Subject: Mini quadcopter with lit guards

Hello,

We sell toys online under our own brand and want a palm-sized quadcopter for beginners aged eight and up, flown indoors, with lit guards round its propellers. Each guard needs its own colour, so that a child sees which way the craft points. It should hold its height by itself. We plan on 200,000 a year.

It ships assembled, in a tray with room for 130 by 120 mm and 45 mm of height, propellers on. Ready to fly it must weigh under 50 g and hover for six minutes on a charge.

Most returns of such toys follow the first crash. It has to fly on after dropping flat from 1 m onto a hard floor. It must also take a hand pressing on its roof with 20 N and a 10 N sideways knock on a guard. The blades mustn't touch a flat wall that it drifts into. If a propeller is blocked, the power must go off by itself within half a second. We will have it tested to EN 62115. People also send back anything that rattles when they lift it out of the parcel.

A child must be able to change the battery pack without tools, and must not be able to fit it the wrong way. The pack has to charge on the lead that we already supply: one lithium cell, 3.7 V, with a keyed two-pole connector at 2.0 mm pitch whose housing on the pack is 5.6 by 3.4 mm. The craft must also work with our 2.4 GHz handset.

The shop price is 29 euros with handset and charger, so the craft with its pack should cost us no more than 7 euros ex works. How you make it, and with whom, is up to you.

Regards,
Product manager, toys

**Design reasoning**

**Six minutes on four small discs**

Flight time sets the sizes, so I start there. I aim at 36 g and size for a little more. My sum of the pieces comes to about 41 g: 10.8 g of motors, 7.5 g of cell, some 18 g of mouldings, and the rest in board, connectors, lights and screws. For climb and steering I want 1.5 times the weight in thrust, which is 41 × 1.5 / 4, or about 15.4 g a rotor.

A brushless motor would last longer, but it needs a three-phase driver at each corner, and 7 euros doesn't stretch to that. A geared brushed motor adds a pinion and a gear that a crash can strip. I take a coreless brushed motor, 7 mm across and 16.5 mm long, with the propeller pressed straight on its 1 mm shaft. It stalls at 2.5 mN m and 4.3 A. At 39,000 rpm the propeller asks 0.9 mN m, so the motor draws 0.9 / 2.5 × 4.3 = 1.55 A. Two bronze bushes inside it carry the shaft.

The propeller has four blades and sweeps 37.8 mm. I estimate 20 g of thrust at full throttle and a hover at 0.8 A a motor and 64 percent duty. From the cell that is 4 × 0.8 × 0.64, plus the lights, or 2.2 A. A 300 mAh cell used to 80 percent gives 0.24 / 2.2 h, or 6.5 minutes. Hover power goes inversely with diameter, so a 30 mm propeller would give 5.2 minutes. A 42 mm one of the same shape would still fit the tray, but it loads each motor to about 1.9 A at full throttle. Four of them draw 7.7 A, and the cell, at 25C, gives 7.5 A steadily.

The same sum picks the plastic. In ABS the mouldings would weigh about 3 g more. Power goes with mass to the power 1.5, so hover drops to 5.9 minutes. Every moulding is polypropylene, which also bends well in snaps and hinges. It takes glue badly, so whatever joins to it is pressed, clipped, welded, trapped or screwed.

**Guards that carry load as well as light**

The rotors stand 67.5 mm apart across and 55.5 mm along, round a body 46 mm wide with four hollow flanks. Separate clip-on guards would be simple to mould, but each joint is a place to break or rattle. I mould rings, spokes, motor pods and the body's middle band as one frame.

Pressing the middle of the roof with 20 N puts 5 N on each pod, since the pods are the feet. One spoke runs from each pod to the body. At its root it is 2.9 mm wide, 2.7 mm high and hollow below, with a section modulus of about 2 mm³. Alone it would see 5 × 20 / 2 = 50 MPa, and polypropylene yields near 30. So two more spokes tie the pod to the ring, both ends of the ring root in the body, and a short bridge joins the front and rear ring on each side.

Each ring is a decagon with a bar 3 mm wide and 4 mm high. Its inner faces lie 1.9 mm outside the blade tips, and the body's flanks 2.2 mm. Seven corners stand free, one light to each, 14.5 mm apart. A string of white LEDs lies in a groove, nipped between small ribs at 1.12 mm for its 1.2 mm width. The ring's top is a tinted cover, welded in on a shear joint that bites 0.2 mm a side. Colour comes from the cover, so one string and one cover mould serve cyan, green, red and violet.

The frame's mould has no slides, which keeps it cheap. Grooves open upward, wire channels open downward, and windows in the pods form where the halves meet. The motor drops in from above between six ribs with a bore of 6.74 to 6.8 mm for its 7 mm can, stands on three ledges, and two clips snap over it with 0.25 mm to spare.

**A pack that goes in one way**

A loose cell on a wire is the cheap answer, but a child tugs the wire and pinches it in the door. I close the cell in a welded case that slides in at the tail and plugs itself in. That costs about 2.4 g. Over the 7.5 mm cell there is 0.9 mm for swelling. Two foam pads, 1.2 mm thick and squeezed to that gap, keep the cell still. The lid's long edges are bevelled, and two haunches in the bay's mouth let only those bevels pass, so an upside-down pack stops at the mouth.

One thumb lifts the latch, a tongue in the case's floor, while a finger draws on a tab that hangs 7.7 mm below the pack and 2.2 mm off the ground. The board's battery socket sits between two cross ribs of the frame, which take the plug's push and pull instead of the solder.

**Knowing that a blade is blocked**

A fixed current limit won't do. Stall current is voltage over winding resistance, 3.7 / 0.86 = 4.3 A, and it falls as the cell sags and the winding warms. So each motor has its own 10 milliohm shunt and the controller also reads the cell. It cuts all four motors when, for 0.2 s, one draws over 0.5 A and over 0.6 of what a still winding would draw at that duty and voltage.

One four-layer FR4 board, 33 by 29 mm with a tab at each end, carries this with the radio, the motion sensor and a barometer for height hold under foam. The aerial is a quarter wave of wire, about 30 mm. Motor leads run under the body spoke in a channel that narrows to 0.65 mm for their 0.75 mm wire. Motor plugs have 2.2 mm pitch and light plugs 1.25 mm, so neither fits the other's socket.

**Closing it up**

Strings and covers go into the frame first, then the motors, then the board on two pegs and two screws, with the motor and ring plugs pushed in from above. The nose lamp follows, and the upper shell, with its canopy already snapped in, hooks on at the tail. Four 8 mm screws from below then clamp belly cover, frame and shell together, and two short ones hold the belly cover's tail. The pack slides in, and the propellers go on last. They pull off by hand, so a broken one is no reason for a return. The power button is a tongue cut free in the canopy, with no loose part.

**Against the brief**

- Tray: met. 116.4 by 105.2 mm and 38.5 mm high, against 130 by 120 and 45 mm.
- Mass: met at about 41 g by sum, under the 50 g allowed. My own aim of 36 g is missed.
- Six minutes: to be tested. 6.5 by the sum above, which is thin.
- Roof, 20 N: to be tested. Pressed near the tail, the rear pods take about 9 N each. I estimate 22 N before the plastic reaches the stress that it bears for long. If a sample stays bent, the spokes need more height.
- Guard, 10 N: to be tested, and the weakest spot. If the craft is held by its pack, the push passes through the belly cover's latch sill, 3 mm wide and 0.7 mm thick. I estimate 5 to 11 N there for a lasting load and about twice that for a knock. The knock's range starts at the 10 N asked, so the sill must be thickened downward before release.
- 1 m fall: to be tested. I expect the ring roots to yield and leave the pods about 0.7 mm out of place, with the blades still clear. If it won't fly on, those roots must be thicker.
- Flat wall: met. The ring's outer faces stand 4.9 mm beyond the blade tips. The blades run just above the ring's top, though, so a finger from above can reach them and only the cut-off protects it. Open guards are usual on toys of this size, with a warning to keep fingers, hair and eyes away, and I print it on this one's box and leaflet too. Whether a blade cuts such a finger isn't known, so safety from above counts as missed for now. Before release the blades must be run at full throttle against a dummy finger. If they cut it, they need blunter edges, and how blunt has to be weighed against thrust and the thin margin on six minutes. The model doesn't have such edges yet: its blades end 0.2 mm thick.
- Blocked propeller: missed at the lowest throttle, otherwise to be tested. The rule acts after 0.2 s, but its threshold needs first samples. Below 0.5 × 0.86 / 3.7, or 12 percent duty, a blocked motor never draws 0.5 A, so that floor must come down.
- EN 62115, height hold and handset: to be tested. The radio needs the handset's protocol, which the buyer hasn't given.
- Rattle: missed for now. The cell is padded, but the pack has 0.2 mm a side in its bay, and the canopy can lift 0.25 mm on its catches. Both need a sprung rib or foam strip, not yet in the model.
- Charging lead: not shown. Pitch and housing are as given, but its polarity and key must be checked on a sample from the buyer.
- Pack change: met in part. No tools, and one way in. Whether a small hand is strong enough for the latch and plug is to be tested.
- Four colours: met, with cyan and green in front.
- 7 euros: not costed. Brushed motors without gears, a frame mould without slides, one cover mould for four tints and stock connectors serve it. Quotes and mould cavities for 200,000 a year are still to be worked out.

design.py (build123d, millimetres) builds the pieces and their assembly, and ends with product, the parts list, where each made piece names the folder of its shop programs. Its other words: bodies: what moves as one, the first standing still; joins: how the copies of a body hold; joints: a tree, each at 0 in the pose drawn; after: joints that move first; holds_by: the pair that keeps a setting, or hand, or load; stops: copies that meet at the end of a range; followers: pushed along until they touch; cables: drawn only; order: each copy with the way it comes from, and how far; show: about six seconds of the product at work; comes_out: pulls right out; limbs: a latch, tab or flap that bends as part of its piece; yearly: how many are made in a year; spec: the ratings, loads, sizes and flows of such a product; drives: what moves each axis; balances: it walks, flies, swims or balances. Part 1 of 2:

FILE: design.py
"""Palm-sized toy quadcopter with lit guard rings. The nose points to -y, the craft's left is +x."""

from functools import cache
from math import cos, radians, sin, sqrt, tan

from build123d import *


# Rotor pattern. Angles about a rotor are those of the rear left one; the others are its mirror images.
PITCH_X, PITCH_Y = 67.5, 55.5
ROTOR_X, ROTOR_Y = PITCH_X / 2, PITCH_Y / 2
CORNERS = {"front left": (1, -1), "front right": (-1, -1), "rear right": (-1, 1), "rear left": (1, 1)}

# Heights above the feet
BELLY_Z, FRAME_Z0, PARTING_Z, FRAME_Z1, SPINE_Z = 9.2, 17, 20, 21, 38.5

# Body
BODY_L, BODY_W, NOSE_W, FLANK_R = 74.8, 46, 21.2, 21.1
BODY_DRAFT, DRAFT, RIB_DRAFT = 2, 1, 0.5
SHUT_DRAFT = 3  # on edges where a mould's halves shut on each other
WALL, BELLY_WALL, BAND_WALL, RIB, PLAY = 0.75, 0.7, 0.95, 0.8, 0.1
SPINE_L, SPINE_W, SHOULDER_SLOPE, NOSE_SLOPE = 56.8, 14.7, 43, 55
KEEL_W, BILGE_SLOPE, CHIN_Y, CHIN_SLOPE = 26, 33, -17, 13
PANEL_R, PANEL_STEPS = 25.1, ((16.8, 0.6), (20.2, 1.2))  # inner edge and depth of each step
RECESS_L, RECESS_W, RECESS_R, RECESS_Z = 32.6, 37.6, 6, 28  # the saddle's pocket at the spine's level, and its foot
RECESS_DRAFT, RECESS_DEPTH = 27, 2.2

# Canopy and power button
CANOPY_L, CANOPY_W, CANOPY_R, CANOPY_WALL = 36, 22, 7, 0.8
CANOPY_Z, CANOPY_FLAT, CANOPY_CREASE = SPINE_Z - RECESS_DEPTH, 4.6, 8.7
HATCH_L, CATCH_W, CATCH_Z, CATCH_H, BARB, BARB_H = 24, 8, 28.4, 3, 0.4, 1.2
TAB_W, BARB_GAP, SNAP_ROOM = 5, 2, 0.25  # a tab, the gate's pocket between its two barbs, and every barb's room past its catch
TAB_Z = CATCH_Z - SNAP_ROOM
TONGUE_W, TONGUE_L, TONGUE_Y, NECK_W, NECK_Y, SLOT, SLOT_R = 6.4, 7.7, -0.4, 2.7, 5.8, 0.55, 0.3
SIGN_R, SIGN_LINE, SIGN_ARC, SIGN_BAR, SIGN_DEPTH = 2.2, 0.5, 260, 2.5, 0.15
PIN_D, PIN_Y, PIN_GAP, BUTTON_SWING = 1.8, -2.5, 0.25, 3.4

# Guard rings: decagons whose seven free corners carry the lights
RING_R, RING_W, FACET, RING_TURN = 23.4, 3, 36, 12
RING_CHAMFER, RING_BEVEL, RING_STUB = (0.85, 0.7), 0.4, 0.25
LIGHTS, COVER_REACH, STRING_REACH = range(-3, 4), 3.94, 3.6  # places in facets from the middle corner
GROOVE_W, GROOVE_Z, COVER_TONGUE, TONGUE_TIP = 1.45, 17.7, 0.75, 0.9
SHEAR, SHEAR_H = 0.2, 0.45  # the weld's shear joint: its bite in each wall of the groove, and its depth
STRING_W, STRING_H, BEAD_D, BEAD_H = 1.2, 0.8, 1.1, 0.5
NIP_D, NIP_GAP = 0.7, 1.12  # ribs that nip the string between its lights
RELIEF_D, RELIEF_TURN = 2.8, 232
BRIDGE_W, BRIDGE_CHAMFER, BRIDGE_HOLLOW = 5, (1.4, 0.8), (3.2, 5)

# Spokes: radius, top and underside of each section
SPOKE = ((4.4, 13.8, 7.5), (12.6, 17.8, 14.8), (20.2, 19.7, FRAME_Z0), (21.4, 20, FRAME_Z0))
SPOKE_W, SPOKE_CHAMFER, RING_SPOKES, BODY_SPOKE = 2.9, 0.7, (-37, 97), 211
CHANNEL_W, CHANNEL_ROOF, PINCH, PINCHES = 1.35, 1.05, 0.35, (10, 17)

# Coreless motor, size 716
MOTOR_D, MOTOR_L, MOTOR_Z, SHAFT_D, SHAFT_OUT = 7, 16.5, 2.3, 1, 5
MOTOR_RPM, MOTOR_RATED, MOTOR_STALL = 39000, 0.0009, 0.0025  # at full throttle and stalled, torques in N m
VOLTS, STALL_AMPS, LIMIT_AMPS = 3.7, 4.3, 1.8  # it runs on 1.55 A; the controller holds the mean under the limit

# Pods
POD_H, POD_D, POD_FOOT_D, POD_WALL, POD_RIM, POD_NOTCH = 14.5, 11, 9.6, 0.72, 1, 3.2
WINDOW_W, WINDOW_Z0, WINDOW_Z1, WINDOW_TURN = 2.1, 4.2, 6.8, 30
SEAT_RIB, CLIP_ROOT, LEDGE_R, LEDGE_W = 1, 4.6, 2.7, 4.2  # each ledge runs into the two ribs beside it
CLIP_W, CLIP_T, CLIP_BARB, CLIP_ANGLES = 1.6, 0.85, 0.55, (90, 330)  # two clips over the can, behind the outer spokes
CLIP_Z, CLIP_BARB_H = MOTOR_Z + MOTOR_L + SNAP_ROOM, 1
CLIP_WAY_R = 1.7  # the inner side of the room under a barb, at the pod's foot
SEAT = ((6.69, 0), (6.74, MOTOR_Z), (6.74, 5), (6.8, 8), (6.8, 10.7), (7.8, 11.3))  # bore and height: two gripping bands and a lead-in

# Propeller: radius, chord in plan, blade angle and sweep of each section. It lifts about 20 g at full throttle.
BLADE = ((4, 3.4, 24, 0), (7, 5.9, 21, 0.1), (11, 7.4, 14, 0), (15, 7, 9, -0.5), (17.5, 5.2, 7, -1), (18.7, 2.6, 6.5, -1.4))
BLADES, CAMBER, BLADE_Z, PROP_TURN, PROP_Z = 4, 0.04, 1.9, 15, 20.5
BLADE_T, BLADE_EDGE = 0.7, 0.2  # the least crown that fills
AEROFOIL = ((0, 0), (0.03, 0.52), (0.1, 0.88), (0.3, 1), (0.6, 0.94), (0.8, 0.66), (1, 0))  # share of the chord from the nose, and of the crown
HUB_D, HUB_SKIRT, HUB_DOME, HUB_WALL = 9.5, 3, 6, 0.75
HUB_BOSS_D, HUB_BOSS_OUT, HUB_BORE, HUB_LANDS = 2.6, 1, 1.1, 0.96  # the bore, and the circle inside its three crush lands

# Screws, bosses and the tail hook
SCREW_D, SCREW_HEAD_D, SCREW_HEAD_H, SHELL_SCREW_L, SHORT_SCREW_L = 1.4, 2.7, 1.15, 8, 4
PILOT_D, CLEAR_D, BOSS_D, COUNTERBORE_D, EYE_D, EYE_FLOOR = 1.15, 1.6, 3.2, 3.1, 4.8, 0.9
WING_SCREW_X, NOSE_SCREW_X, NOSE_SCREW_Y, SCREW_Z = 19.2, 7, -31.7, 16
WING_SCREWS = [(s * WING_SCREW_X, 0) for s in (1, -1)]
NOSE_SCREWS = [(s * NOSE_SCREW_X, NOSE_SCREW_Y) for s in (1, -1)]
SHELL_SCREWS = WING_SCREWS + NOSE_SCREWS
WING_PILOT, NOSE_PILOT = 4.6, 9
TAIL_SCREW_X, TAIL_SCREW_Y, EAR_Z, CHEEK_Y = 12.1, 34.6, 16.1, 32.3
TAIL_SCREWS = [(s * TAIL_SCREW_X, TAIL_SCREW_Y) for s in (1, -1)]
HOOK_W, HOOK_WINDOW, HOOK_Z = 4, 4.4, 24.2
HOOK_FACE = BODY_L / 2 - WALL - 3 * PLAY  # the hook's back, inside the upper shell's wall

# Nose lamp, a 5 mm LED
LAMP_D, LAMP_L, LAMP_FLANGE_D, LAMP_FLANGE, LAMP_LEADS = 5, 8.6, 5.8, 1, 4
LAMP_Y = NOSE_SCREW_Y + RIB / 2 + PLAY / 2 + LAMP_FLANGE

# Flight board and what it carries
BOARD_W, BOARD_L, BOARD_T, BOARD_CORNER, BOARD_Z = 33, 29, 0.8, 3.8, 22.5
BOARD_TOP = BOARD_Z + BOARD_T
BOARD_TABS, TAB_FLARE = ((9.4, -24.2), (11.2, 18)), 1  # width and end of the front and the rear tab
POST_X, POST_Y, POST_FOOT, PEG_D, REST_D = 11.8, 12.2, 19, 1.4, 2.2
BOARD_SCREWS, BOARD_PEGS = [(POST_X, POST_Y), (-POST_X, -POST_Y)], [(POST_X, -POST_Y), (-POST_X, POST_Y)]
STRAP_W, STRAP_Y, TAIL_STRAP, RUNNER_W, RUNNER_X = 2, 22.4, 4.2, 0.8, 6
SPRUE_D, SPRUE_DRAFT = 2.8, 1  # the stub of the frame's sprue, on the rear strap
# Lights: Molex PicoBlade. Motors: Hirose DF61, which takes no light's plug.
SOCKET_W, SOCKET_D, SOCKET_H, SOCKET_WALL, SOCKET_DEPTH = 4.25, 3.2, 4.2, 0.45, 2.7
SOCKET_PITCH, SOCKET_PIN, SOCKET_PIN_L, SOCKET_HOLE, PLUG_HEAD = 1.25, 0.3, 2, 0.5, 1.5
FRONT_SOCKETS, REAR_SOCKETS = (5.4, -11.9), (2.75, 15.7)
MOTOR_SOCKET, MOTOR_SOCKET_AT, MOTOR_PITCH = (5.1, 7.4, 2), (13.45, 6.1), 2.2
MOTOR_PLUG_H, MOTOR_PLUG_OUT, MOTOR_KEY, MOTOR_SILL, MOTOR_LEAD_Z = 2.4, 0.8, 0.8, 1.3, 1.85
SUPPLY_HOLE, AERIAL_AT, AERIAL_HOLE = 1.2, (-7.2, 12.6), 0.6
SWITCH, PLUNGER_D, SWITCH_H, SWITCH_TRAVEL = (4.2, 3.2, 1.7), 2.2, 2.5, 0.2
BAROMETER_AT, FOAM_W, FOAM_R, FOAM_T, FOAM_HOLE = (7, 2.4), 5.2, 1, 1.5, 3.2

# Battery
CELL_W, CELL_L, CELL_H, CELL_Y, CELL_R = 17, 32, 7.5, 5.5, 1.5
SWELL = 0.9  # free over the cell, 12 % of its thickness
CELL_PAD_T, CELL_PAD_Y = 1.2, 12.5  # the lid squeezes a foam pad on each end of the cell, where a pouch swells least, so that it can't rattle
CASE_W, CASE_WALL, CASE_BACK, FLANGE_RIB, CASE_Y0, CASE_Y1 = 19.4, 0.7, 0.9, 0.9, -15.7, 40.2
CASE_Z, CASE_H = BELLY_Z + BELLY_WALL, CELL_H + SWELL + 2 * CASE_WALL
CASE_TOP, BAY_W, PARTITION_Y = CASE_Z + CASE_H, CASE_W + 0.4, CELL_Y + CELL_L / 2 + 0.3
EAVE, EAVE_LAND, LEAD_IN = 1.9, 0.3, 0.4  # the lid's bevelled long edges key the pack
CASE_RIM = CASE_TOP - EAVE - EAVE_LAND
KEY_Y, KEY_L, KEY_PLAY, FUNNEL, FUNNEL_L = 33.4, 2.4, 0.3, 0.3, 1.2
DIRECTOR_W, DIRECTOR_H, DIRECTOR_SLOPE = 0.45, 0.35, 28  # the lid's energy director
LID_WINDOW, LID_WINDOW_R, LID_WINDOW_Y = (14, 11.8), 1, 31.3
PULL_Z, PULL_T, PULL_GUSSET = 2.2, 1.1, 2.8
LATCH_W, LATCH_T, LATCH_SLOT, LATCH_TIP, LATCH_Y, LATCH_SWING = 9, 1.4, 1, 24, 26, 4.9
LATCH_ROOT, LATCH_Z = CASE_Y1 - CASE_BACK, CASE_Z + 0.2
LATCH_BARB_W, LATCH_BARB, LATCH_LIFT, LATCH_PLAY, SILL_L = 5, 0.8, 1.4, 0.2, 3
PAD_Y, PAD_PITCH, PAD_RIBS, PAD_Z = 29.8, 2, 3, 8.2
POWER_PLUG, POWER_FLANGE, POWER_SOCKET, POWER_PITCH, POWER_PIN = (5.6, 5.6, 3.4), (7.4, 1.2), (7.2, 6.6, 4.9), 2, 1
POWER_Z, POWER_SOCKET_Y = CASE_TOP - CASE_WALL - PLAY - POWER_PLUG[2] / 2, CASE_Y0 - RIB - PLAY
SUPPLY_Y = POWER_SOCKET_Y - POWER_SOCKET[1] + POWER_PIN / 2 + PLAY
GUIDE_Y, GUIDE_H, RAIL_RELIEF_Z = -14, 1.2, 19.5
GATE_X, GATE_W, GATE_ROOM = 6.3, 3, 0.6  # the gates of case and lid on the pack's nose, and the frame's room round their vestiges
VENT, VENT_PITCH, VENT_ROWS, VENT_Y = (7.4, 2.6), (9, 4), 9, 3

BIG = 100
BASE = (Align.CENTER, Align.CENTER, Align.MIN)
HANG = (Align.CENTER, Align.CENTER, Align.MAX)


def lean(height, angle):
    return abs(height) * tan(radians(angle))


def level(z):
    return Plane.XY.offset(z)


def span(x0, x1, y0, y1, z0, z1):
    """A block between its faces."""
    return Solid.make_box(x1 - x0, y1 - y0, z1 - z0, Plane((x0, y0, z0)))


def post(d, z0, z1, draft=RIB_DRAFT):
    """A round post or hole on the z axis, d across at z0 and narrowing toward z1."""
    return Solid.make_cone(d / 2, d / 2 - lean(z1 - z0, draft), abs(z1 - z0), Plane((0, 0, z0), z_dir=(0, 0, z1 - z0)))


def drafted(plan, z0, z1, draft):
    """A sketch drawn up or down from z0, narrowing toward z1."""
    with BuildPart() as body:
        extrude(plan, amount=abs(z1 - z0), taper=draft)
        if z1 < z0:
            mirror(about=Plane.XY, mode=Mode.REPLACE)
    return Pos(0, 0, z0) * body.part


def rib(x0, x1, y0, y1, z0, z1, draft=RIB_DRAFT):
    """A rib or slot with its full size at z0, narrowing toward z1."""
    with BuildSketch() as plan, Locations(((x0 + x1) / 2, (y0 + y1) / 2)):
        Rectangle(abs(x1 - x0), abs(y1 - y0))
    return drafted(plan.sketch, z0, z1, draft)


def both_sides(half):
    """A section's corners from those of its right half, listed from the bottom up."""
    return [*half, *[(-u, z) for u, z in reversed(half)]]


def facet(point, heading, slope, up=1):
    """The plane through a point that falls away toward a heading; its normal points out of the body."""
    out = sin(radians(slope))
    return Plane(point, z_dir=(out * cos(radians(heading)), out * sin(radians(heading)), up * cos(radians(slope))))


def shoulder_z(x):
    return SPINE_Z - lean(x - SPINE_W / 2, SHOULDER_SLOPE)


def hull(z0, z1, inset=0.0):
    """The body's plan with its four hollow flanks, leaning in from z0 toward z1."""
    diagonal = (NOSE_W + BODY_L) / sqrt(2) - 2 * inset
    with BuildSketch() as plan:
        Rectangle(BODY_W - 2 * inset, BODY_L - 2 * inset)
        Rectangle(diagonal, diagonal, rotation=45, mode=Mode.INTERSECT)
    with BuildPart() as body:
        add(drafted(plan.sketch, z0, z1, BODY_DRAFT))
        with GridLocations(PITCH_X, PITCH_Y, 2, 2):
            add(post(2 * (FLANK_R + inset), z0, z1, -BODY_DRAFT), mode=Mode.SUBTRACT)
    return body.part


@cache
def roof(inset=0.0):
    """The upper body: flat spine, shoulders, nose and tail facets and the four corner facets."""
    faces = [facet((s * SPINE_W / 2, 0, SPINE_Z), 90 - 90 * s, SHOULDER_SLOPE) for s in (1, -1)]
    faces += [facet((0, s * SPINE_L / 2, SPINE_Z), 90 * s, NOSE_SLOPE) for s in (1, -1)]
    faces += [facet((a * SPINE_W / 2, b * SPINE_L / 2, SPINE_Z), b * (90 - 45 * a), NOSE_SLOPE) for a, b in CORNERS.values()]
    with BuildPart() as body:
        add(hull(FRAME_Z1, SPINE_Z - inset, inset))
        for face in faces:
            split(bisect_by=face.offset(-inset), keep=Keep.BOTTOM)
    return body.part


@cache
def recess(more=0.0):
    """The saddle sunk across the roof, grown by a wall's thickness."""
    sink = RECESS_DEPTH + more / cos(radians(SHOULDER_SLOPE))
    grow = more / cos(radians(RECESS_DRAFT)) + lean(1, RECESS_DRAFT)
    crease, edge = CANOPY_CREASE - lean(more, SHOULDER_SLOPE - 5), BODY_W / 2
    with BuildSketch() as plan:
        RectangleRounded(RECESS_W + 2 * grow, RECESS_L + 2 * grow, RECESS_R + grow)
    with BuildPart() as pocket:
        add(drafted(plan.sketch, SPINE_Z + 1, RECESS_Z, RECESS_DRAFT))
        with BuildSketch(Plane.XZ):
            with BuildLine():
                flat = Line((0, CANOPY_Z - more), (CANOPY_FLAT, CANOPY_Z - more))
                bend = TangentArc(flat @ 1, (crease, shoulder_z(crease) - sink), tangent=(1, 0))
                Polyline(bend @ 1, (edge, shoulder_z(edge) - sink), (edge, 0), (0, 0))
                mirror(about=Plane.YZ)
            make_face()
        extrude(amount=BODY_L / 2, both=True, mode=Mode.SUBTRACT)
    return pocket.part


def canopy_plan(more=0.0):
    with BuildPart() as prism:
        with BuildSketch(level(FRAME_Z1)):
            RectangleRounded(CANOPY_W + 2 * more, CANOPY_L + 2 * more, CANOPY_R + more)
        extrude(amount=SPINE_Z)
    return prism.part


def panel(edge, depth, more=0.0):
    """One step of the sunk panel on each shoulder, grown by a wall's thickness."""
    with BuildPart() as step:
        add(span(edge - more, BODY_W, -POST_Y, POST_Y, FRAME_Z1, SPINE_Z))
        with GridLocations(PITCH_X, PITCH_Y, 2, 2):
            Cylinder(PANEL_R - more, BIG, mode=Mode.SUBTRACT)
        split(bisect_by=facet((SPINE_W / 2, 0, SPINE_Z - depth), 0, SHOULDER_SLOPE).offset(-more))
        mirror(about=Plane.YZ)
    return step.part


@cache
def upper_form(inset=0.0):
    """The upper shell's outside, or a surface so far inside it."""
    with BuildPart() as form:
        add(roof(inset))
        add(recess(inset), mode=Mode.SUBTRACT)
        add(recess(CANOPY_WALL + inset) & canopy_plan(PLAY + inset), mode=Mode.SUBTRACT)
        for edge, depth in PANEL_STEPS:
            add(panel(edge, depth, inset), mode=Mode.SUBTRACT)
    return form.part


@cache
def lower_form(inset=0.0):
    """The belly cover's outside, or a surface so far inside it."""
    faces = [facet((s * KEEL_W / 2, 0, BELLY_Z), 90 - 90 * s, BILGE_SLOPE, -1) for s in (1, -1)]
    faces += [facet((0, CHIN_Y, BELLY_Z), -90, CHIN_SLOPE, -1)]
    with BuildPart() as form:
        add(hull(FRAME_Z0, BELLY_Z + inset, inset + lean(PARTING_Z - FRAME_Z0, BODY_DRAFT)))
        for face in faces:
            split(bisect_by=face.offset(-inset), keep=Keep.BOTTOM)
    return form.part


def lamp_seat():
    """The bore round the nose lamp, half in the frame and half in the upper shell."""
    return Solid.make_cylinder(LAMP_D / 2 + PLAY / 2, LAMP_L, Plane((0, LAMP_Y - LAMP_FLANGE / 2, FRAME_Z1), z_dir=(0, -1, 0)))


def ring_point(facets):
    """A point on a ring's centre line, so many facets from its middle corner."""
    corner = int(facets // 1)
    start, end = (Vector(RING_R, 0).rotate(Axis.Z, k * FACET) for k in (corner, corner + 1))
    return start + (end - start) * (facets - corner)


def ring_bar(half, start, end):
    """A bar along a ring between two places; half lists its section's offsets and heights from the bottom up."""
    corners = [k for k in range(-5, 6) if start < k < end]
    with BuildPart() as bar:
        with BuildLine() as path:
            Polyline(*[ring_point(k) for k in (start, *corners, end)])
        along = path.line % 0
        with BuildSketch(Plane(path.line @ 0, x_dir=Vector(0, 0, 1).cross(along), z_dir=along)):
            Polygon(*both_sides(half), align=None)
        sweep(path=path.line, transition=Transition.RIGHT)
    return bar.part


def cover_section():
    across, down = RING_CHAMFER
    return [(RING_W / 2, PARTING_Z), (RING_W / 2, FRAME_Z1 - down), (RING_W / 2 - across, FRAME_Z1)]


def ring_groove():
    """The light string's groove, open toward the board at the ring's inner end."""
    half = [(GROOVE_W / 2 - lean(PARTING_Z - GROOVE_Z, DRAFT), GROOVE_Z), (GROOVE_W / 2, PARTING_Z)]
    return ring_bar(half, -3.99, COVER_REACH).rotate(Axis.Z, RING_TURN)


def cover_room():
    """Where a ring's cover passes through the band, under the upper shell's rim; a round relief blunts the band's end."""
    half = [(RING_W / 2 + PLAY, PARTING_Z), (RING_W / 2 + PLAY, FRAME_Z1)]
    with BuildPart() as room:
        add(ring_bar(half, -3.99, -2.5), rotation=(0, 0, RING_TURN))
        with PolarLocations(FLANK_R, 1, RELIEF_TURN):
            add(post(RELIEF_D, FRAME_Z1, PARTING_Z))
    return room.part


def at_rotors(shape):
    """Four mirror images of what is drawn about the rear left rotor's axis."""
    with BuildPart() as copies:
        with Locations((ROTOR_X, ROTOR_Y)):
            add(shape)
        mirror(about=Plane.YZ)
        mirror(about=Plane.XZ)
    return copies.part


def along_spoke(half, sections):
    """A section, given below the spoke's top line, drawn along that line."""
    with BuildPart() as bar:
        for (r0, top0, _), (r1, top1, _) in zip(sections, sections[1:]):
            with BuildSketch(Plane.YZ.offset(r0)), Locations((0, top0)):
                Polygon(*both_sides(half), align=None)
            way = Vector(r1 - r0, 0, top1 - top0)
            extrude(amount=way.length, dir=way)
    return bar.part


def channel(sections):
    """The wire channel under a spoke."""
    return along_spoke([(CHANNEL_W / 2 + lean(POD_H, RIB_DRAFT), -POD_H), (CHANNEL_W / 2, -CHANNEL_ROOF)], sections)


def spoke(pinches=()):
    """A cranked spoke along +x, chamfered on top and hollow underneath; pairs of ribs pinch the leads in it."""
    half = SPOKE_W / 2
    with BuildPart() as hollow:
        add(channel(SPOKE[:3]))
        if pinches:
            with Locations(*[(r, s * (CHANNEL_W / 2 + PINCH)) for r in pinches for s in (1, -1)]):
                Cylinder(2 * PINCH, BIG, mode=Mode.SUBTRACT)
    with BuildPart() as arm:
        with BuildSketch(Plane.XZ):
            Polygon(*[(r, under) for r, _, under in SPOKE], (SPOKE[-1][0], SPINE_Z), (SPOKE[0][0], SPINE_Z), align=None)
        extrude(amount=SPOKE_W, both=True)
        add(along_spoke([(half - lean(POD_H, RIB_DRAFT), -POD_H), (half, -SPOKE_CHAMFER), (half - SPOKE_CHAMFER, 0)], SPOKE), mode=Mode.INTERSECT)
        add(hollow.part, mode=Mode.SUBTRACT)
    return arm.part


def lead_way():
    """The motor leads' way on from the body spoke through the frame's band."""
    r, top, under = SPOKE[2]
    return channel([(r, top, under), (FLANK_R + 2 * BAND_WALL, top, under)]).rotate(Axis.Z, BODY_SPOKE)


def pod_bore(more=0.0):
    return Solid.make_cone(POD_FOOT_D / 2 - POD_WALL + more, POD_D / 2 - POD_WALL + more, POD_H)


def clip_face():
    """Radius and height up the inner face of a motor clip, which is drawn downward out of the pod."""
    foot = POD_FOOT_D / 2 - POD_WALL - PLAY / 2
    return [(foot, 0), (foot - lean(POD_H, RIB_DRAFT), POD_H), (MOTOR_D / 2 + PLAY / 2, CLIP_Z)]


def clip_sector(outline):
    """An outline in radius and height, as wide as a motor clip, which tapers from the pod's foot to its barb."""
    half = CLIP_W / 2 + lean(CLIP_Z, SHUT_DRAFT)
    with BuildPart() as sector:
        with BuildSketch(Plane.XZ):
            Polygon(*outline, align=None)
        revolve(axis=Axis.Z)
        add(rib(CLIP_WAY_R, POD_D, -half, half, 0, FRAME_Z1, SHUT_DRAFT), mode=Mode.INTERSECT)
    return sector.part


def clip_ways():
    """The room under each clip's barb, which widens down to the pod's foot."""
    way = clip_sector([(0, 0), *clip_face(), (0, CLIP_Z)])
    return [way.rotate(Axis.Z, angle) for angle in CLIP_ANGLES]


def clip():
    """A finger that grows out of the pod's wall and snaps over the motor's can."""
    foot, root, (face, _) = clip_face()
    tip, top = face - CLIP_BARB, CLIP_Z + CLIP_BARB_H
    barb = [(face, CLIP_Z), (tip, CLIP_Z), (tip, CLIP_Z + 0.2), (face + PLAY, top), (face + CLIP_T - 2 * PLAY, top), (face + CLIP_T, CLIP_Z)]
    return clip_sector([foot, root, *barb, (POD_D / 2 - POD_WALL / 2, POD_H), ((POD_FOOT_D - POD_WALL) / 2, 0)])


def seat_rib(width):
    """A rib inside the pod, with the motor's seat on its crest."""
    with BuildPart() as grip:
        add(rib(0, POD_D / 2, -width / 2, width / 2, 0, SEAT[-1][1], DRAFT))
        add(pod_bore(), mode=Mode.INTERSECT)
        with BuildSketch(Plane.XZ):
            Polygon((0, 0), *[(bore / 2, z) for bore, z in SEAT], (0, SEAT[-1][1]), align=None)
        revolve(axis=Axis.Z, mode=Mode.SUBTRACT)
    return grip.part


def string_nips():
    """Pairs of round ribs on the groove's walls, halfway between the ring's corners."""
    with BuildPart() as nips:
        with PolarLocations(ring_point(0.5).length, len(LIGHTS) + 1, RING_TURN + (LIGHTS[0] - 0.5) * FACET, (len(LIGHTS) + 1) * FACET):
            with GridLocations(NIP_GAP + NIP_D, 0, 2, 1):
                add(post(NIP_D, GROOVE_Z, GROOVE_Z + STRING_H + 2 * PLAY, DRAFT))
    return nips.part


@cache
def guard():
    """One motor pod with its three spokes and its ring, about the rotor's axis."""
    foot, ledge_half = RING_W / 2 - lean(PARTING_Z - FRAME_Z0, DRAFT), LEDGE_W / 2
    with BuildPart() as ledge:
        add(rib(LEDGE_R, POD_D / 2, -ledge_half, ledge_half, 0, MOTOR_Z, DRAFT))
        add(rib(MOTOR_D / 2 + PLAY / 2, POD_D / 2, -ledge_half, ledge_half, 0, WINDOW_Z0, 2 * DRAFT))
        add(pod_bore(), mode=Mode.INTERSECT)
    with BuildPart() as unit:
        with BuildSketch(Plane.XZ):
            Polygon((0, 0), (POD_FOOT_D / 2, 0), (POD_D / 2, POD_H - POD_RIM), (POD_D / 2, POD_H), (0, POD_H), align=None)
        revolve(axis=Axis.Z)
        add([spoke().rotate(Axis.Z, angle) for angle in RING_SPOKES])
        add(spoke(PINCHES), rotation=(0, 0, BODY_SPOKE))
        add(pod_bore(), mode=Mode.SUBTRACT)
        # Three grooves up the outside open the windows over the motor's ledges.
        with PolarLocations(0, 3, WINDOW_TURN):
            add(rib(0, POD_D / 2, -WINDOW_W / 2, WINDOW_W / 2, WINDOW_Z1, 0, -DRAFT), mode=Mode.SUBTRACT)
            add(ledge.part)
        # Six crush ribs grip the motor's can, and the slit pod springs open round it
        with PolarLocations(0, 6, WINDOW_TURN + 30):
            add(seat_rib(SEAT_RIB))
        # Each clip's root joins the two ribs beside it
        add([seat_rib(CLIP_ROOT).rotate(Axis.Z, angle) for angle in CLIP_ANGLES])
        add(clip_ways(), mode=Mode.SUBTRACT)
        add([clip().rotate(Axis.Z, angle) for angle in CLIP_ANGLES])
        # The motor's leads leave by a slit at the body spoke, which flares into a notch in the rim.
        slit = CHANNEL_W / 2 + 2 * PLAY
        add(rib(0, POD_D / 2 + 3 * PLAY, -slit, slit, 0, POD_H + 1), rotation=(0, 0, BODY_SPOKE), mode=Mode.SUBTRACT)
        with BuildSketch(Plane.YZ.rotated((0, 0, BODY_SPOKE))):
            Polygon(*both_sides([(slit - 2 * PLAY, POD_H - POD_RIM), (POD_NOTCH / 2 + PLAY, POD_H + PLAY)]), align=None)
        extrude(amount=POD_D / 2 + 2 * PLAY, mode=Mode.SUBTRACT)
        # The ring is a trough; beyond its cover's end it has the cover's shape.
        trough = [(foot - RING_BEVEL, FRAME_Z0), (foot, FRAME_Z0 + RING_BEVEL), (RING_W / 2, PARTING_Z)]
        add(ring_bar(trough, -3.97, 4 + RING_STUB), rotation=(0, 0, RING_TURN))
        add(ring_bar(cover_section(), COVER_REACH + 0.01, 4 + RING_STUB), rotation=(0, 0, RING_TURN))
        add([ring_groove(), lead_way()], mode=Mode.SUBTRACT)
        add(string_nips())
    return unit.part


def funnel(z0, z1):
    """The flared sides of the battery bay's mouth."""
    with BuildPart() as flare:
        with BuildSketch(level(z0)):
            Polygon(*both_sides([(BAY_W / 2 - FUNNEL, BODY_L / 2 - 2 * FUNNEL_L), (BAY_W / 2 + 2 * FUNNEL, BODY_L / 2 + FUNNEL_L)]), align=None)
        extrude(amount=z1 - z0)
    return flare.part


def hook_taper():
    """The tail hook's tapering width."""
    half = HOOK_W / 2 + lean(HOOK_Z - PARTING_Z, SHUT_DRAFT)
    return rib(-half, half, BODY_L / 2 - TAIL_STRAP, BODY_L / 2 + 2 * PLAY, PARTING_Z, HOOK_Z + BARB_H, SHUT_DRAFT)


def hook_way():
    """The room under the hook's barb, down through the band."""
    return hook_taper() & span(-HOOK_W, HOOK_W, HOOK_FACE, BODY_L, 0, HOOK_Z)


def make_frame():
    """Band, tray, rings, spokes and pods in one moulding."""
    rail_x, bridge_x = BAY_W / 2, ROTOR_X + ring_point(-3).rotate(Axis.Z, RING_TURN).X
    pocket_y = POWER_SOCKET_Y - POWER_SOCKET[1] - PLAY
    # Tray over the battery: straps, rails and runners that guide the pack from the mouth on, and the webs to the screw eyes
    with BuildPart() as tray:
        with BuildSketch(level(PARTING_Z)):
            with Locations((0, POST_Y), (0, STRAP_Y)):
                Rectangle(BODY_W, STRAP_W)
            with Locations(*[(s * (rail_x + BODY_W / 4), -POST_Y) for s in (1, -1)]):
                Rectangle(BODY_W / 2 - RIB, STRAP_W)
            with Locations((0, PIN_Y)):
                Rectangle(BAY_W + RIB, STRAP_W)
            with Locations((0, BODY_L / 2)):
                Rectangle(BODY_W, 2 * TAIL_STRAP)
            with Locations(*[(s * RUNNER_X, CASE_Y0 - RIB / 2) for s in (1, -1)]):
                Rectangle(RUNNER_W, BODY_L, align=(Align.CENTER, Align.MIN))
        extrude(amount=FRAME_Z1 - PARTING_Z)
        add([rib(s * rail_x, s * (rail_x + RIB), pocket_y - RIB / 2, BODY_L / 2, FRAME_Z1, FRAME_Z0) for s in (1, -1)])
        add([rib(s * WING_SCREW_X, s * BODY_W / 2, -EYE_D / 4, EYE_D / 4, FRAME_Z1, FRAME_Z0) for s in (1, -1)])
        add(rib(-BODY_W / 2, BODY_W / 2, NOSE_SCREW_Y - RIB / 2, NOSE_SCREW_Y + RIB / 2, FRAME_Z1, FRAME_Z0))
        add(rib(-NOSE_SCREW_X, NOSE_SCREW_X, LAMP_Y + PLAY, LAMP_Y + PLAY + RIB, PARTING_Z, FRAME_Z0))
        # The board's battery socket drops between two cross ribs, which take the plug's push and pull; the rear one stops the pack.
        add(rib(-BODY_W / 2, BODY_W / 2, pocket_y - RIB, pocket_y, FRAME_Z1, FRAME_Z0))
        add(rib(-rail_x - RIB / 2, rail_x + RIB / 2, CASE_Y0 - RIB, CASE_Y0, FRAME_Z1, FRAME_Z0))
        half, (_, _, plug_h) = POWER_PLUG[0] / 2 + 3 * PLAY, POWER_PLUG
        add(rib(-half, half, POWER_SOCKET_Y - PLAY, CASE_Y0 + PLAY, FRAME_Z0, POWER_Z + plug_h / 2 + 4 * PLAY), mode=Mode.SUBTRACT)
        # Notches in the rear one clear the pack's gates; ahead of it the rails guide nothing, and are cut back.
        notch = GATE_W / 2 + GATE_ROOM
        with GridLocations(2 * GATE_X, 0, 2, 1):
            add(rib(-notch, notch, POWER_SOCKET_Y - PLAY, CASE_Y0 + PLAY, FRAME_Z0, CASE_RIM + 2 * GATE_ROOM), mode=Mode.SUBTRACT)
        add(rib(-rail_x - 2 * RIB, rail_x + 2 * RIB, pocket_y + PLAY, POWER_SOCKET_Y - PLAY, FRAME_Z0, RAIL_RELIEF_Z), mode=Mode.SUBTRACT)
        with Locations((0, 0, FRAME_Z1)):
            add(rib(-POWER_SOCKET[0] / 2 - 1, POWER_SOCKET[0] / 2 + 1, pocket_y - FUNNEL, CASE_Y0 - RIB + FUNNEL, 0, -3 * FUNNEL, 25), mode=Mode.SUBTRACT)
        add(hull(FRAME_Z1, FRAME_Z0, BAND_WALL / 2), mode=Mode.INTERSECT)
    # Eye that takes a boss of the shell from above and one of the belly cover from below
    with BuildPart() as eye_bore:
        add(post(BOSS_D + 2 * PLAY, FRAME_Z1, PARTING_Z, 3))
        add(post(BOSS_D + 2 * PLAY, FRAME_Z0, PARTING_Z - EYE_FLOOR, DRAFT))
        Cylinder(CLEAR_D / 2, BIG)
    with BuildPart() as bridge:
        with BuildSketch(Plane.XZ):
            half, (across, up) = BRIDGE_W / 2, BRIDGE_CHAMFER
            Polygon(*both_sides([(half - lean(PARTING_Z - FRAME_Z0, DRAFT), FRAME_Z0), (half, PARTING_Z), (half - across, PARTING_Z + up)]), align=None)
        extrude(amount=ROTOR_Y - RING_R + 0.5, both=True)
        hollow_x, hollow_y = (size / 2 for size in BRIDGE_HOLLOW)
        add(rib(-hollow_x, hollow_x, -hollow_y, hollow_y, FRAME_Z0, PARTING_Z - 0.4, DRAFT), mode=Mode.SUBTRACT)
    with BuildPart() as frame:
        # Band round the body, between the upper shell and the belly cover
        for z in (FRAME_Z0, FRAME_Z1):
            add(hull(PARTING_Z, z))
            add(hull(z, PARTING_Z, BAND_WALL - lean(z - PARTING_Z, BODY_DRAFT)), mode=Mode.SUBTRACT)
        add(tray.part)
        with Locations(*SHELL_SCREWS):
            add(post(EYE_D, FRAME_Z1, FRAME_Z0))
            add(eye_bore.part, mode=Mode.SUBTRACT)
        # Board posts: two screwed, two with pegs, and a rest under the switch
        with GridLocations(2 * POST_X, 2 * POST_Y, 2, 2):
            add(post(BOSS_D, PARTING_Z, BOARD_Z))
        with Locations(*BOARD_SCREWS):
            add(post(BOSS_D, PARTING_Z, POST_FOOT))
            add([post(PILOT_D, z, PARTING_Z) for z in (BOARD_Z, POST_FOOT)], mode=Mode.SUBTRACT)
        with Locations(*BOARD_PEGS):
            add(post(PEG_D, BOARD_Z, BOARD_TOP + 0.3, 3))
        with Locations((0, PIN_Y)):
            add(post(REST_D, FRAME_Z1, BOARD_Z))
        with Locations((0, STRAP_Y)):
            add(post(SPRUE_D, PARTING_Z, HOOK_Z + BARB_H, SPRUE_DRAFT))
        # The bay's mouth, flared at its sides and roof; two haunches in it stop a pack that is upside down
        half = rail_x + lean(FRAME_Z1 - FRAME_Z0, RIB_DRAFT)
        add([rib(-half, half, KEY_Y, BODY_L, FRAME_Z0, PARTING_Z), funnel(FRAME_Z0, PARTING_Z), lamp_seat()], mode=Mode.SUBTRACT)
        with BuildSketch(Plane.YZ):
            Polygon((BODY_L / 2 - FUNNEL_L, PARTING_Z), (BODY_L / 2, PARTING_Z), (BODY_L / 2, PARTING_Z + FUNNEL), align=None)
        extrude(amount=rail_x - PLAY, both=True, mode=Mode.SUBTRACT)
        with BuildSketch(Plane.XZ.offset(-KEY_Y)):
            wall, eave = rail_x + RIB / 2, CASE_W / 2 + CASE_TOP - EAVE + KEY_PLAY
            Polygon((wall, eave - wall), (wall, PARTING_Z), (eave - PARTING_Z, PARTING_Z), align=None)
            mirror(about=Plane.YZ)
        extrude(amount=KEY_L, dir=(0, 1, 0))
        # Tail hook
        with BuildPart(mode=Mode.PRIVATE) as hook:
            with BuildSketch(Plane.YZ):
                tip, top = HOOK_FACE + 3 * PLAY + BARB, HOOK_Z + BARB_H
                Polygon((HOOK_FACE - RIB, FRAME_Z1), (HOOK_FACE, FRAME_Z1), (HOOK_FACE, HOOK_Z), (tip, HOOK_Z), (tip, HOOK_Z + 0.2), (HOOK_FACE - PLAY, top), (HOOK_FACE - RIB + PLAY, top), align=None)
            extrude(amount=HOOK_W, both=True)
            add(hook_taper(), mode=Mode.INTERSECT)
        add(hook.part)
        add(hook_way(), mode=Mode.SUBTRACT)
        # Bridges between the rings, and the four guards
        with Locations((bridge_x, 0), (-bridge_x, 0)):
            add(bridge.part)
        add([at_rotors(cutter) for cutter in (ring_groove(), cover_room(), lead_way())], mode=Mode.SUBTRACT)
        add(at_rotors(guard()))
        # Bosses in the roots of the rear rings, for the belly cover's tail screws; a web joins each root to its rail
        add([rib(s * (rail_x + RIB / 2), s * TAIL_SCREW_X, BODY_L / 2 - TAIL_STRAP, BODY_L / 2 - BAND_WALL / 2, FRAME_Z1, FRAME_Z0) for s in (1, -1)])
        with Locations(*TAIL_SCREWS):
            add([post(BOSS_D - 2 * PLAY, PARTING_Z, z) for z in (FRAME_Z0, FRAME_Z1)])
            add([post(PILOT_D, z, PARTING_Z) for z in (FRAME_Z0, FRAME_Z1)], mode=Mode.SUBTRACT)
    return frame.part


def tail_window():
    return span(-HOOK_WINDOW / 2, HOOK_WINDOW / 2, HOOK_FACE, BODY_L, HOOK_Z - SNAP_ROOM, HOOK_Z + BARB_H)


def rim_notches():
    """Keep the upper shell's rim off the four ring covers"""
    half = [(RING_W / 2, PARTING_Z), (RING_W / 2, FRAME_Z1 + 2 * PLAY)]
    return at_rotors(ring_bar(half, -3.99, -2.5).rotate(Axis.Z, RING_TURN))


def make_upper_shell():
    """Faceted roof with the canopy's seat and four screw bosses."""
    with BuildPart() as shell:
        add(upper_form())
        add(upper_form(WALL), mode=Mode.SUBTRACT)
        # Hatch under the canopy, with a catch for each of its tabs
        edge = CANOPY_W / 2 + PLAY
        for s in (1, -1):
            add(rib(s * edge, s * (edge + RIB), -CATCH_W / 2, CATCH_W / 2, CATCH_Z + CATCH_H, CATCH_Z))
        add(canopy_plan(PLAY) & span(-BODY_W, BODY_W, -HATCH_L / 2, HATCH_L / 2, 0, BIG), mode=Mode.SUBTRACT)
        # Bosses, and the rib that holds the lamp down
        with BuildPart(mode=Mode.PRIVATE) as inside:
            with Locations(*SHELL_SCREWS):
                add(post(BOSS_D, PARTING_Z, SPINE_Z, -RIB_DRAFT))
            root = RIB / 2 + lean(SPINE_Z - FRAME_Z1, RIB_DRAFT)
            add(rib(-NOSE_SCREW_X, NOSE_SCREW_X, NOSE_SCREW_Y - root, NOSE_SCREW_Y + root, SPINE_Z, FRAME_Z1))
            add(upper_form(WALL / 2) + span(-BIG, BIG, -BIG, BIG, PARTING_Z, FRAME_Z1), mode=Mode.INTERSECT)
        add(inside.part)
        for places, depth in ((WING_SCREWS, WING_PILOT), (NOSE_SCREWS, NOSE_PILOT)):
            with Locations(*places):
                add(post(PILOT_D, PARTING_Z, PARTING_Z + depth), mode=Mode.SUBTRACT)
        add([lamp_seat(), tail_window(), rim_notches()], mode=Mode.SUBTRACT)
    return shell.part


def tab_taper(width, x, z):
    """A width at the canopy's barbs that grows upward, on both sides outward of x and above z."""
    with BuildPart() as taper:
        with BuildSketch(Plane.YZ.offset(x)):
            Polygon(*both_sides([(width / 2 + (h - TAB_Z) * tan(radians(SHUT_DRAFT)), h) for h in (z, SPINE_Z)]), align=None)
        extrude(amount=CANOPY_W)
        mirror(about=Plane.YZ)
    return taper.part


def make_canopy():
    """The blue saddle, with the power button's tongue and two snap tabs."""
    edge = CANOPY_W / 2
    with BuildPart() as canopy:
        add(recess(CANOPY_WALL))
        add(canopy_plan(), mode=Mode.INTERSECT)
        add(roof(), mode=Mode.INTERSECT)
        add(recess(), mode=Mode.SUBTRACT)
        # Slot round the tongue and its neck
        with BuildSketch(level(CANOPY_Z)):
            for grow, mode in ((SLOT, Mode.ADD), (0, Mode.SUBTRACT)):
                with Locations((0, TONGUE_Y)):
                    RectangleRounded(TONGUE_W + 2 * grow, TONGUE_L + 2 * grow, SLOT_R, mode=mode)
                with Locations((0, NECK_Y / 2)):
                    Rectangle(NECK_W + 2 * grow, NECK_Y, mode=mode)
            with Locations((0, NECK_Y)), GridLocations(NECK_W + SLOT, 0, 2, 1):
                Circle(SLOT / 2)
        extrude(amount=-2 * CANOPY_WALL, mode=Mode.SUBTRACT)
        # Sunk power sign, which the finger feels
        with BuildSketch(level(CANOPY_Z)), Locations((0, TONGUE_Y)):
            SlotArc(Edge.make_circle(SIGN_R, start_angle=-SIGN_ARC / 2, end_angle=SIGN_ARC / 2), SIGN_LINE, rotation=90)
            with Locations((0, -SIGN_R + 0.3)):
                SlotOverall(SIGN_BAR, SIGN_LINE, rotation=90)
        extrude(amount=-SIGN_DEPTH, mode=Mode.SUBTRACT)
        # Pin down to the switch, and the tabs; the gate's vestige lies sunk between a tab's two barbs
        with Locations((0, PIN_Y)):
            add(post(PIN_D, CANOPY_Z - CANOPY_WALL, BOARD_TOP + SWITCH_H + PIN_GAP))
        root, end, tip = shoulder_z(edge) - RECESS_DEPTH - PLAY, TAB_Z - BARB_H, edge + PLAY + BARB
        with BuildPart(mode=Mode.PRIVATE) as tabs:
            with BuildSketch(Plane.XZ):
                Polygon((edge - CANOPY_WALL - PLAY, root + PLAY), (edge - CANOPY_WALL, end), (edge - PLAY, end), (tip, TAB_Z - 0.2), (tip, TAB_Z), (edge, TAB_Z), (edge, root), align=None)
                mirror(about=Plane.YZ)
            extrude(amount=TAB_W, both=True)
            add(tab_taper(TAB_W, edge / 2, end), mode=Mode.INTERSECT)
            add(tab_taper(BARB_GAP, edge, end), mode=Mode.SUBTRACT)
        add(tabs.part)
    return canopy.part


def bay_mouth():
    """The battery's opening in the belly cover's tail."""
    half = BAY_W / 2 + lean(FRAME_Z0 - CASE_Z, RIB_DRAFT)
    return rib(-half, half, CHEEK_Y, BODY_L, FRAME_Z0, CASE_Z)


def mouth_face():
    """The belly cover's tail face, round that opening."""
    return facet((0, BODY_L / 2 - lean(PARTING_Z - FRAME_Z0, BODY_DRAFT), FRAME_Z0), 90, 90 - SHUT_DRAFT, -1)


def tail_pocket(side, more=0.0):
    """The open corner under a tail screw's ear, grown by part of a wall."""
    return rib(side * (BAY_W / 2 + BELLY_WALL - more), side * BODY_W, CHEEK_Y + RIB - more, BODY_L, BELLY_Z - more, EAR_Z + more)


def make_belly_cover():
    """Closes the body from below and carries the battery."""
    half_bay, sill = BAY_W / 2, LATCH_Y + LATCH_PLAY
    with BuildPart() as belly:
        add(lower_form())
        split(bisect_by=mouth_face(), keep=Keep.BOTTOM)
        add(lower_form(BELLY_WALL), mode=Mode.SUBTRACT)
        # Screw wells, whose spigots enter the frame's eyes, and the cheeks of the bay's mouth
        with BuildPart(mode=Mode.PRIVATE) as wells:
            with Locations(*SHELL_SCREWS):
                add(post(EYE_D, FRAME_Z0, BELLY_Z, -RIB_DRAFT))
            add([rib(s * half_bay, s * BODY_W, CHEEK_Y, BODY_L, CASE_Z, FRAME_Z0) for s in (1, -1)])
            add(lower_form(BELLY_WALL / 2), mode=Mode.INTERSECT)
        add(wells.part)
        with Locations(*SHELL_SCREWS):
            add(post(BOSS_D, FRAME_Z0, PARTING_Z - EYE_FLOOR, DRAFT))
            add(post(COUNTERBORE_D, SCREW_Z, BELLY_Z - 1, -RIB_DRAFT), mode=Mode.SUBTRACT)
            add(post(CLEAR_D, SCREW_Z, PARTING_Z, -RIB_DRAFT), mode=Mode.SUBTRACT)
        # An ear on each cheek is screwed to the frame, beside the latch's sill.
        add([tail_pocket(s) for s in (1, -1)], mode=Mode.SUBTRACT)
        with Locations(*TAIL_SCREWS):
            add(post(BOSS_D + 2 * PLAY, FRAME_Z0, EAR_Z))
            add(post(CLEAR_D, EAR_Z, FRAME_Z0, 0.1), mode=Mode.SUBTRACT)
        # Guides run on from the cheeks; the mouth is flared at its sides and floor.
        add([rib(s * half_bay, s * (half_bay + BELLY_WALL), GUIDE_Y, CHEEK_Y + RIB / 2, CASE_Z, CASE_Z + GUIDE_H) for s in (1, -1)])
        add([bay_mouth(), funnel(CASE_Z, FRAME_Z0)], mode=Mode.SUBTRACT)
        with BuildSketch(Plane.YZ):
            Polygon((BODY_L / 2 - FUNNEL_L - LEAD_IN, CASE_Z), (BODY_L / 2, CASE_Z - LEAD_IN), (BODY_L / 2, CASE_Z), align=None)
        extrude(amount=half_bay - PLAY, both=True, mode=Mode.SUBTRACT)
        # Vents under the closed pack, the window for the latch's barb and, behind the sill, the notch for its thumb pad
        with BuildSketch(level(BELLY_Z)):
            with Locations((0, VENT_Y)), GridLocations(*VENT_PITCH, 2, VENT_ROWS):
                SlotOverall(*VENT)
            with Locations((0, sill)):
                RectangleRounded(LATCH_BARB_W + 2 * LATCH_SLOT, sill - LATCH_TIP + LATCH_SLOT, LEAD_IN, align=(Align.CENTER, Align.MAX))
            with Locations((0, sill + SILL_L)):
                RectangleRounded(LATCH_W + 2 * LATCH_SLOT, BODY_L, 2 * LATCH_SLOT, align=(Align.CENTER, Align.MIN))
        extrude(amount=BELLY_WALL, mode=Mode.SUBTRACT)
    return belly.part

def make_ring_cover():
    # The tongue's tapered tip finds the groove; the step above it is drawn as moulded, and melts into the groove's walls
    pilot, shear, step = GROOVE_W / 2 - PLAY / 2, GROOVE_W / 2 + SHEAR, PARTING_Z - SHEAR_H
    half = [(TONGUE_TIP / 2, PARTING_Z - COVER_TONGUE), (pilot, step - PLAY / 2), (shear, step), (shear + lean(SHEAR_H, DRAFT), PARTING_Z), *cover_section()]
    with BuildPart() as cover:
        add(ring_bar(half, -COVER_REACH, COVER_REACH))
    return cover.part


def blade_point(station, back, lift=0.0):
    """A point of a blade's camber line, a share of the chord back from its leading edge, raised by lift."""
    _, chord, angle, swept = station
    u = chord * (0.5 - back)
    return swept + u, BLADE_Z + lift + u * tan(radians(angle)) + CAMBER * chord * (0.5 - (1 - 2 * back) ** 2)


def dome(inset=0.0):
    """Half section of the hub: a short skirt under a bullet nose."""
    r, h = HUB_D / 2 - inset, HUB_DOME - inset
    with BuildSketch(Plane.XZ) as section:
        with Locations((0, HUB_SKIRT)):
            Ellipse(r, h)
            Rectangle(r, h, align=(Align.MIN, Align.MIN), mode=Mode.INTERSECT)
        Rectangle(r, HUB_SKIRT, align=(Align.MIN, Align.MIN))
    return section.sketch


def make_propeller(clockwise=False):
    """Four cambered aerofoil blades on a hollow dome; as drawn it lifts when it turns anticlockwise, seen from above."""
    with BuildPart() as blade:
        for station in BLADE:
            slant = 2 * cos(radians(station[2]))
            with BuildSketch(Plane.YZ.offset(station[0])):
                with BuildLine():
                    faces = [Spline(*[blade_point(station, back, side * (BLADE_EDGE + full * (BLADE_T - BLADE_EDGE)) / slant) for back, full in AEROFOIL]) for side in (1, -1)]
                    Line(faces[0] @ 0, faces[1] @ 0)
                    Line(faces[0] @ 1, faces[1] @ 1)
                make_face()
        loft()
    with BuildPart() as prop:
        revolve(dome(), axis=Axis.Z)
        with PolarLocations(0, BLADES):
            add(blade.part)
        revolve(dome(HUB_WALL), axis=Axis.Z, mode=Mode.SUBTRACT)
        # Boss that is pressed on the shaft until the shaft meets the bore's end
        add(post(HUB_BOSS_D, HUB_SKIRT + HUB_DOME - HUB_WALL, -HUB_BOSS_OUT, RIB_DRAFT))
        with BuildSketch(level(MOTOR_Z + MOTOR_L + SHAFT_OUT - PROP_Z)):
            Circle(HUB_BORE / 2)
            RegularPolygon(HUB_LANDS / 2, 3, major_radius=False, mode=Mode.INTERSECT)
        extrude(amount=-SHAFT_OUT, mode=Mode.SUBTRACT)
        add(post(HUB_BORE + 0.4, -HUB_BOSS_OUT, 0.4 - HUB_BOSS_OUT, 40), mode=Mode.SUBTRACT)
        if clockwise:
            mirror(about=Plane.XZ, mode=Mode.REPLACE)
    return prop.part


def nose_bevel(point, normal):
    """The lead-in at the pack's nose, on a long face that passes through a point of that nose."""
    return Plane(Vector(point) + Vector(0, LEAD_IN, 0), z_dir=Vector(normal).normalized() + Vector(0, -1, 0))


def plug_notch(z):
    """The plug's seat in the pack's front wall, from the seam up or down to z."""
    half = POWER_PLUG[0] / 2 + PLAY
    return rib(-half, half, CASE_Y0 - 1, CASE_Y0 + CASE_WALL + PLAY, CASE_RIM, z)


def make_battery_case():
    """Closed drawer that holds the cell and its plug, with a thumb latch in its floor and a pull tab under its tail"""
    top, floor, half = CASE_RIM, CASE_Z + CASE_WALL, CASE_W / 2
    with BuildPart() as case:
        add(rib(-half, half, CASE_Y0, CASE_Y1, top, PULL_Z))
        # All that stays under the floor is the pull tab, with a gusset at each side.
        with BuildSketch(Plane.YZ):
            Polygon((CASE_Y0, PULL_Z), (CASE_Y1 - PULL_T - 2 * PLAY, PULL_Z), (CASE_Y1 - PULL_GUSSET, CASE_Z), (CASE_Y0, CASE_Z), align=None)
        extrude(amount=CASE_W, both=True, mode=Mode.SUBTRACT)
        add(rib(RIB + 2 * PLAY - half, half - RIB - 2 * PLAY, PARTITION_Y, CASE_Y1 - PULL_T, PULL_Z, CASE_Z), mode=Mode.SUBTRACT)
        split(bisect_by=nose_bevel((0, CASE_Y0, CASE_Z), (0, 0, -1)), keep=Keep.BOTTOM)
        for s in (1, -1):
            split(bisect_by=nose_bevel((s * half, CASE_Y0, top), (s, 0, 0)), keep=Keep.BOTTOM)
        # The cell's room, and behind a partition the latch's
        for y0, y1 in ((CASE_Y0 + CASE_WALL, PARTITION_Y), (PARTITION_Y + RIB, LATCH_ROOT)):
            add(rib(CASE_WALL - half, half - CASE_WALL, y0, y1, top, floor), mode=Mode.SUBTRACT)
        # The plug lies in a notch; two ribs back its flange and stop the cell.
        add(plug_notch(POWER_Z - POWER_PLUG[2] / 2), mode=Mode.SUBTRACT)
        behind, ahead, flange = CASE_Y0 + CASE_WALL + POWER_FLANGE[1] + PLAY, CELL_Y - CELL_L / 2 - 2 * PLAY, POWER_FLANGE[0] / 2
        add([rib(s * (flange - FLANGE_RIB), s * flange, behind, ahead, floor, top) for s in (1, -1)])
        # Latch: a tongue from the back wall, in a window of the floor
        half_window = LATCH_W / 2 + LATCH_SLOT
        add(span(-half_window, half_window, LATCH_TIP - LATCH_SLOT, LATCH_ROOT - 2 * PLAY, CASE_Z, floor), mode=Mode.SUBTRACT)
        add(span(-LATCH_W / 2, LATCH_W / 2, LATCH_TIP, LATCH_ROOT + PLAY, LATCH_Z, LATCH_Z + LATCH_T))
        # Its barb has a ramp in front and a square catch behind; the ribs of its thumb pad stand proud of the belly.
        with BuildSketch(Plane.YZ):
            tip = CASE_Z - LATCH_BARB
            Polygon((LATCH_TIP, LATCH_Z), (LATCH_Y - 3 * PLAY, tip), (LATCH_Y, tip), (LATCH_Y, LATCH_Z), align=None)
        extrude(amount=LATCH_BARB_W / 2, both=True)
        with Locations(*[(0, PAD_Y + k * PAD_PITCH) for k in range(PAD_RIBS)]):
            add(rib(-LATCH_W / 2, LATCH_W / 2, 0, RIB, LATCH_Z, PAD_Z, DRAFT))
    return case.part


def lid_form(inset=0.0):
    """The lid's outside with its two bevelled eaves, or a surface so far inside it."""
    half, top, eave = CASE_W / 2 - inset, CASE_TOP - inset, CASE_W / 2 + CASE_TOP - EAVE - inset * sqrt(2)
    outline = [(eave - CASE_RIM, CASE_RIM)] if inset else [(half, CASE_RIM), (half, eave - half)]
    with BuildPart() as form:
        with BuildSketch(Plane.XZ.offset(-CASE_Y0 - inset)):
            Polygon(*both_sides([*outline, (eave - top, top)]), align=None)
        extrude(amount=CASE_Y1 - CASE_Y0 - 2 * inset, dir=(0, 1, 0))
    return form.part


def make_battery_lid():
    """Welded on the case; its eaves key the pack, its tongues locate it, and a post stops the latch"""
    under, half, inner = CASE_RIM, CASE_W / 2, CASE_TOP - CASE_WALL
    room = half - CASE_WALL - PLAY
    with BuildPart() as lid:
        add(lid_form())
        split(bisect_by=nose_bevel((0, CASE_Y0, CASE_TOP), (0, 0, 1)), keep=Keep.BOTTOM)
        for s in (1, -1):
            split(bisect_by=nose_bevel((s * half, CASE_Y0, CASE_TOP - EAVE), (s, 0, 1)), keep=Keep.BOTTOM)
            split(bisect_by=nose_bevel((s * half, CASE_Y0, under), (s, 0, 0)), keep=Keep.BOTTOM)
        add([lid_form(CASE_WALL), plug_notch(POWER_Z + POWER_PLUG[2] / 2 + PLAY / 2)], mode=Mode.SUBTRACT)
        # A rib closes the partition; four tongues with a lead-in grow out of the end walls and enter the case's corners.
        with BuildPart(mode=Mode.PRIVATE) as inside:
            add(rib(-half, half, PARTITION_Y, PARTITION_Y + RIB, inner, under))
            for y, wall in ((CASE_Y0 + CASE_WALL + PLAY, CASE_Y0), (LATCH_ROOT - RIB - PLAY, CASE_Y1)):
                add([rib(s * (room - EAVE), s * room, y, y + RIB, inner, under - 1, 3) for s in (1, -1)])
                add([rib(s * (room - EAVE), s * room, wall, y + RIB / 2, inner, under, 3) for s in (1, -1)])
            add(lid_form(CASE_WALL / 2) + span(-half, half, CASE_Y0, CASE_Y1, CASE_Z, under), mode=Mode.INTERSECT)
        add(inside.part)
        add(rib(-LATCH_BARB_W / 2, LATCH_BARB_W / 2, LATCH_TIP, LATCH_TIP + RIB, inner, LATCH_Z + LATCH_T + LATCH_LIFT))
        # A window over the latch's room lightens the lid; the partition keeps the cell shut in.
        with BuildSketch(level(inner)), Locations((0, LID_WINDOW_Y)):
            RectangleRounded(*LID_WINDOW, LID_WINDOW_R)
        extrude(amount=CASE_WALL, mode=Mode.SUBTRACT)
        # Sharp energy directors run along the seam; they are drawn as moulded, and melt into the case's rim.
        x, y0, y1, ridge = half - CASE_WALL / 2, CASE_Y0 + CASE_WALL, CASE_Y1 - CASE_WALL / 2, DIRECTOR_W / 2
        add([rib(s * x - ridge, s * x + ridge, y0, y1, under, under - DIRECTOR_H, DIRECTOR_SLOPE) for s in (1, -1)])
        add(rib(-x, x, y1 - ridge, y1 + ridge, under, under - DIRECTOR_H, DIRECTOR_SLOPE))
    return lid.part


def light_places():
    """The light strings' sockets at the board's two ends, and the nose lamp's between the front ones; all stand on top."""
    places = {}
    for name, (a, b) in CORNERS.items():
        x, y = REAR_SOCKETS if b > 0 else FRONT_SOCKETS
        places[name] = Location((a * x, y, BOARD_TOP), (0, 0, 90 - 90 * b))
    return {**places, "nose": Location((0, FRONT_SOCKETS[1], BOARD_TOP), (0, 0, 180))}


def motor_places():
    """The motors' sockets on the board's two sides, each with its leads toward its own corner."""
    x, y = MOTOR_SOCKET_AT
    return {name: Location((a * x, b * y, BOARD_TOP), (0, 0, 90 - 90 * b)) for name, (a, b) in CORNERS.items()}


def board_outline():
    """The board's corners; the front tab carries the battery socket and the rear one two light sockets."""
    x, y, ((front_w, front), (rear_w, rear)) = BOARD_W / 2, BOARD_L / 2, BOARD_TABS
    side = [(x - BOARD_CORNER, -y), (x, BOARD_CORNER - y), (x, y - BOARD_CORNER), (x - BOARD_CORNER, y)]
    return both_sides([(front_w / 2, front), (front_w / 2, -y - TAB_FLARE), (front_w / 2 + TAB_FLARE, -y), *side,
                       (rear_w / 2 + TAB_FLARE, y), (rear_w / 2, y + TAB_FLARE), (rear_w / 2, rear)])


def make_flight_board():
    """The bare board"""
    with BuildPart() as board:
        with BuildSketch():
            Polygon(*board_outline(), align=None)
            with Locations(*BOARD_SCREWS, *BOARD_PEGS):
                Circle(CLEAR_D / 2, mode=Mode.SUBTRACT)
            with Locations(*[(place.position.X, place.position.Y) for place in light_places().values()]), GridLocations(SOCKET_PITCH, 0, 2, 1):
                Circle(SOCKET_HOLE / 2, mode=Mode.SUBTRACT)
            with Locations((0, SUPPLY_Y)), GridLocations(POWER_PITCH, 0, 2, 1):
                Circle(SUPPLY_HOLE / 2, mode=Mode.SUBTRACT)
            with Locations(AERIAL_AT):
                Circle(AERIAL_HOLE / 2, mode=Mode.SUBTRACT)
        extrude(amount=BOARD_T)
    return board.part


def make_barometer_foam(collar=False):
    """A collar round the barometer and a pad over it keep off the propellers' wash and the light"""
    with BuildPart() as foam:
        with BuildSketch():
            RectangleRounded(FOAM_W, FOAM_W, FOAM_R)
            if collar:
                RectangleRounded(FOAM_HOLE, FOAM_HOLE, FOAM_R / 2, mode=Mode.SUBTRACT)
        extrude(amount=FOAM_T)
    return foam.part


def make_cell_pad():
    """Soft foam between the cell and the lid, drawn before the lid squeezes it by a quarter"""
    with BuildPart() as pad:
        with BuildSketch():
            RectangleRounded(FOAM_W, FOAM_W, FOAM_R)
        extrude(amount=CELL_PAD_T)
    return pad.part
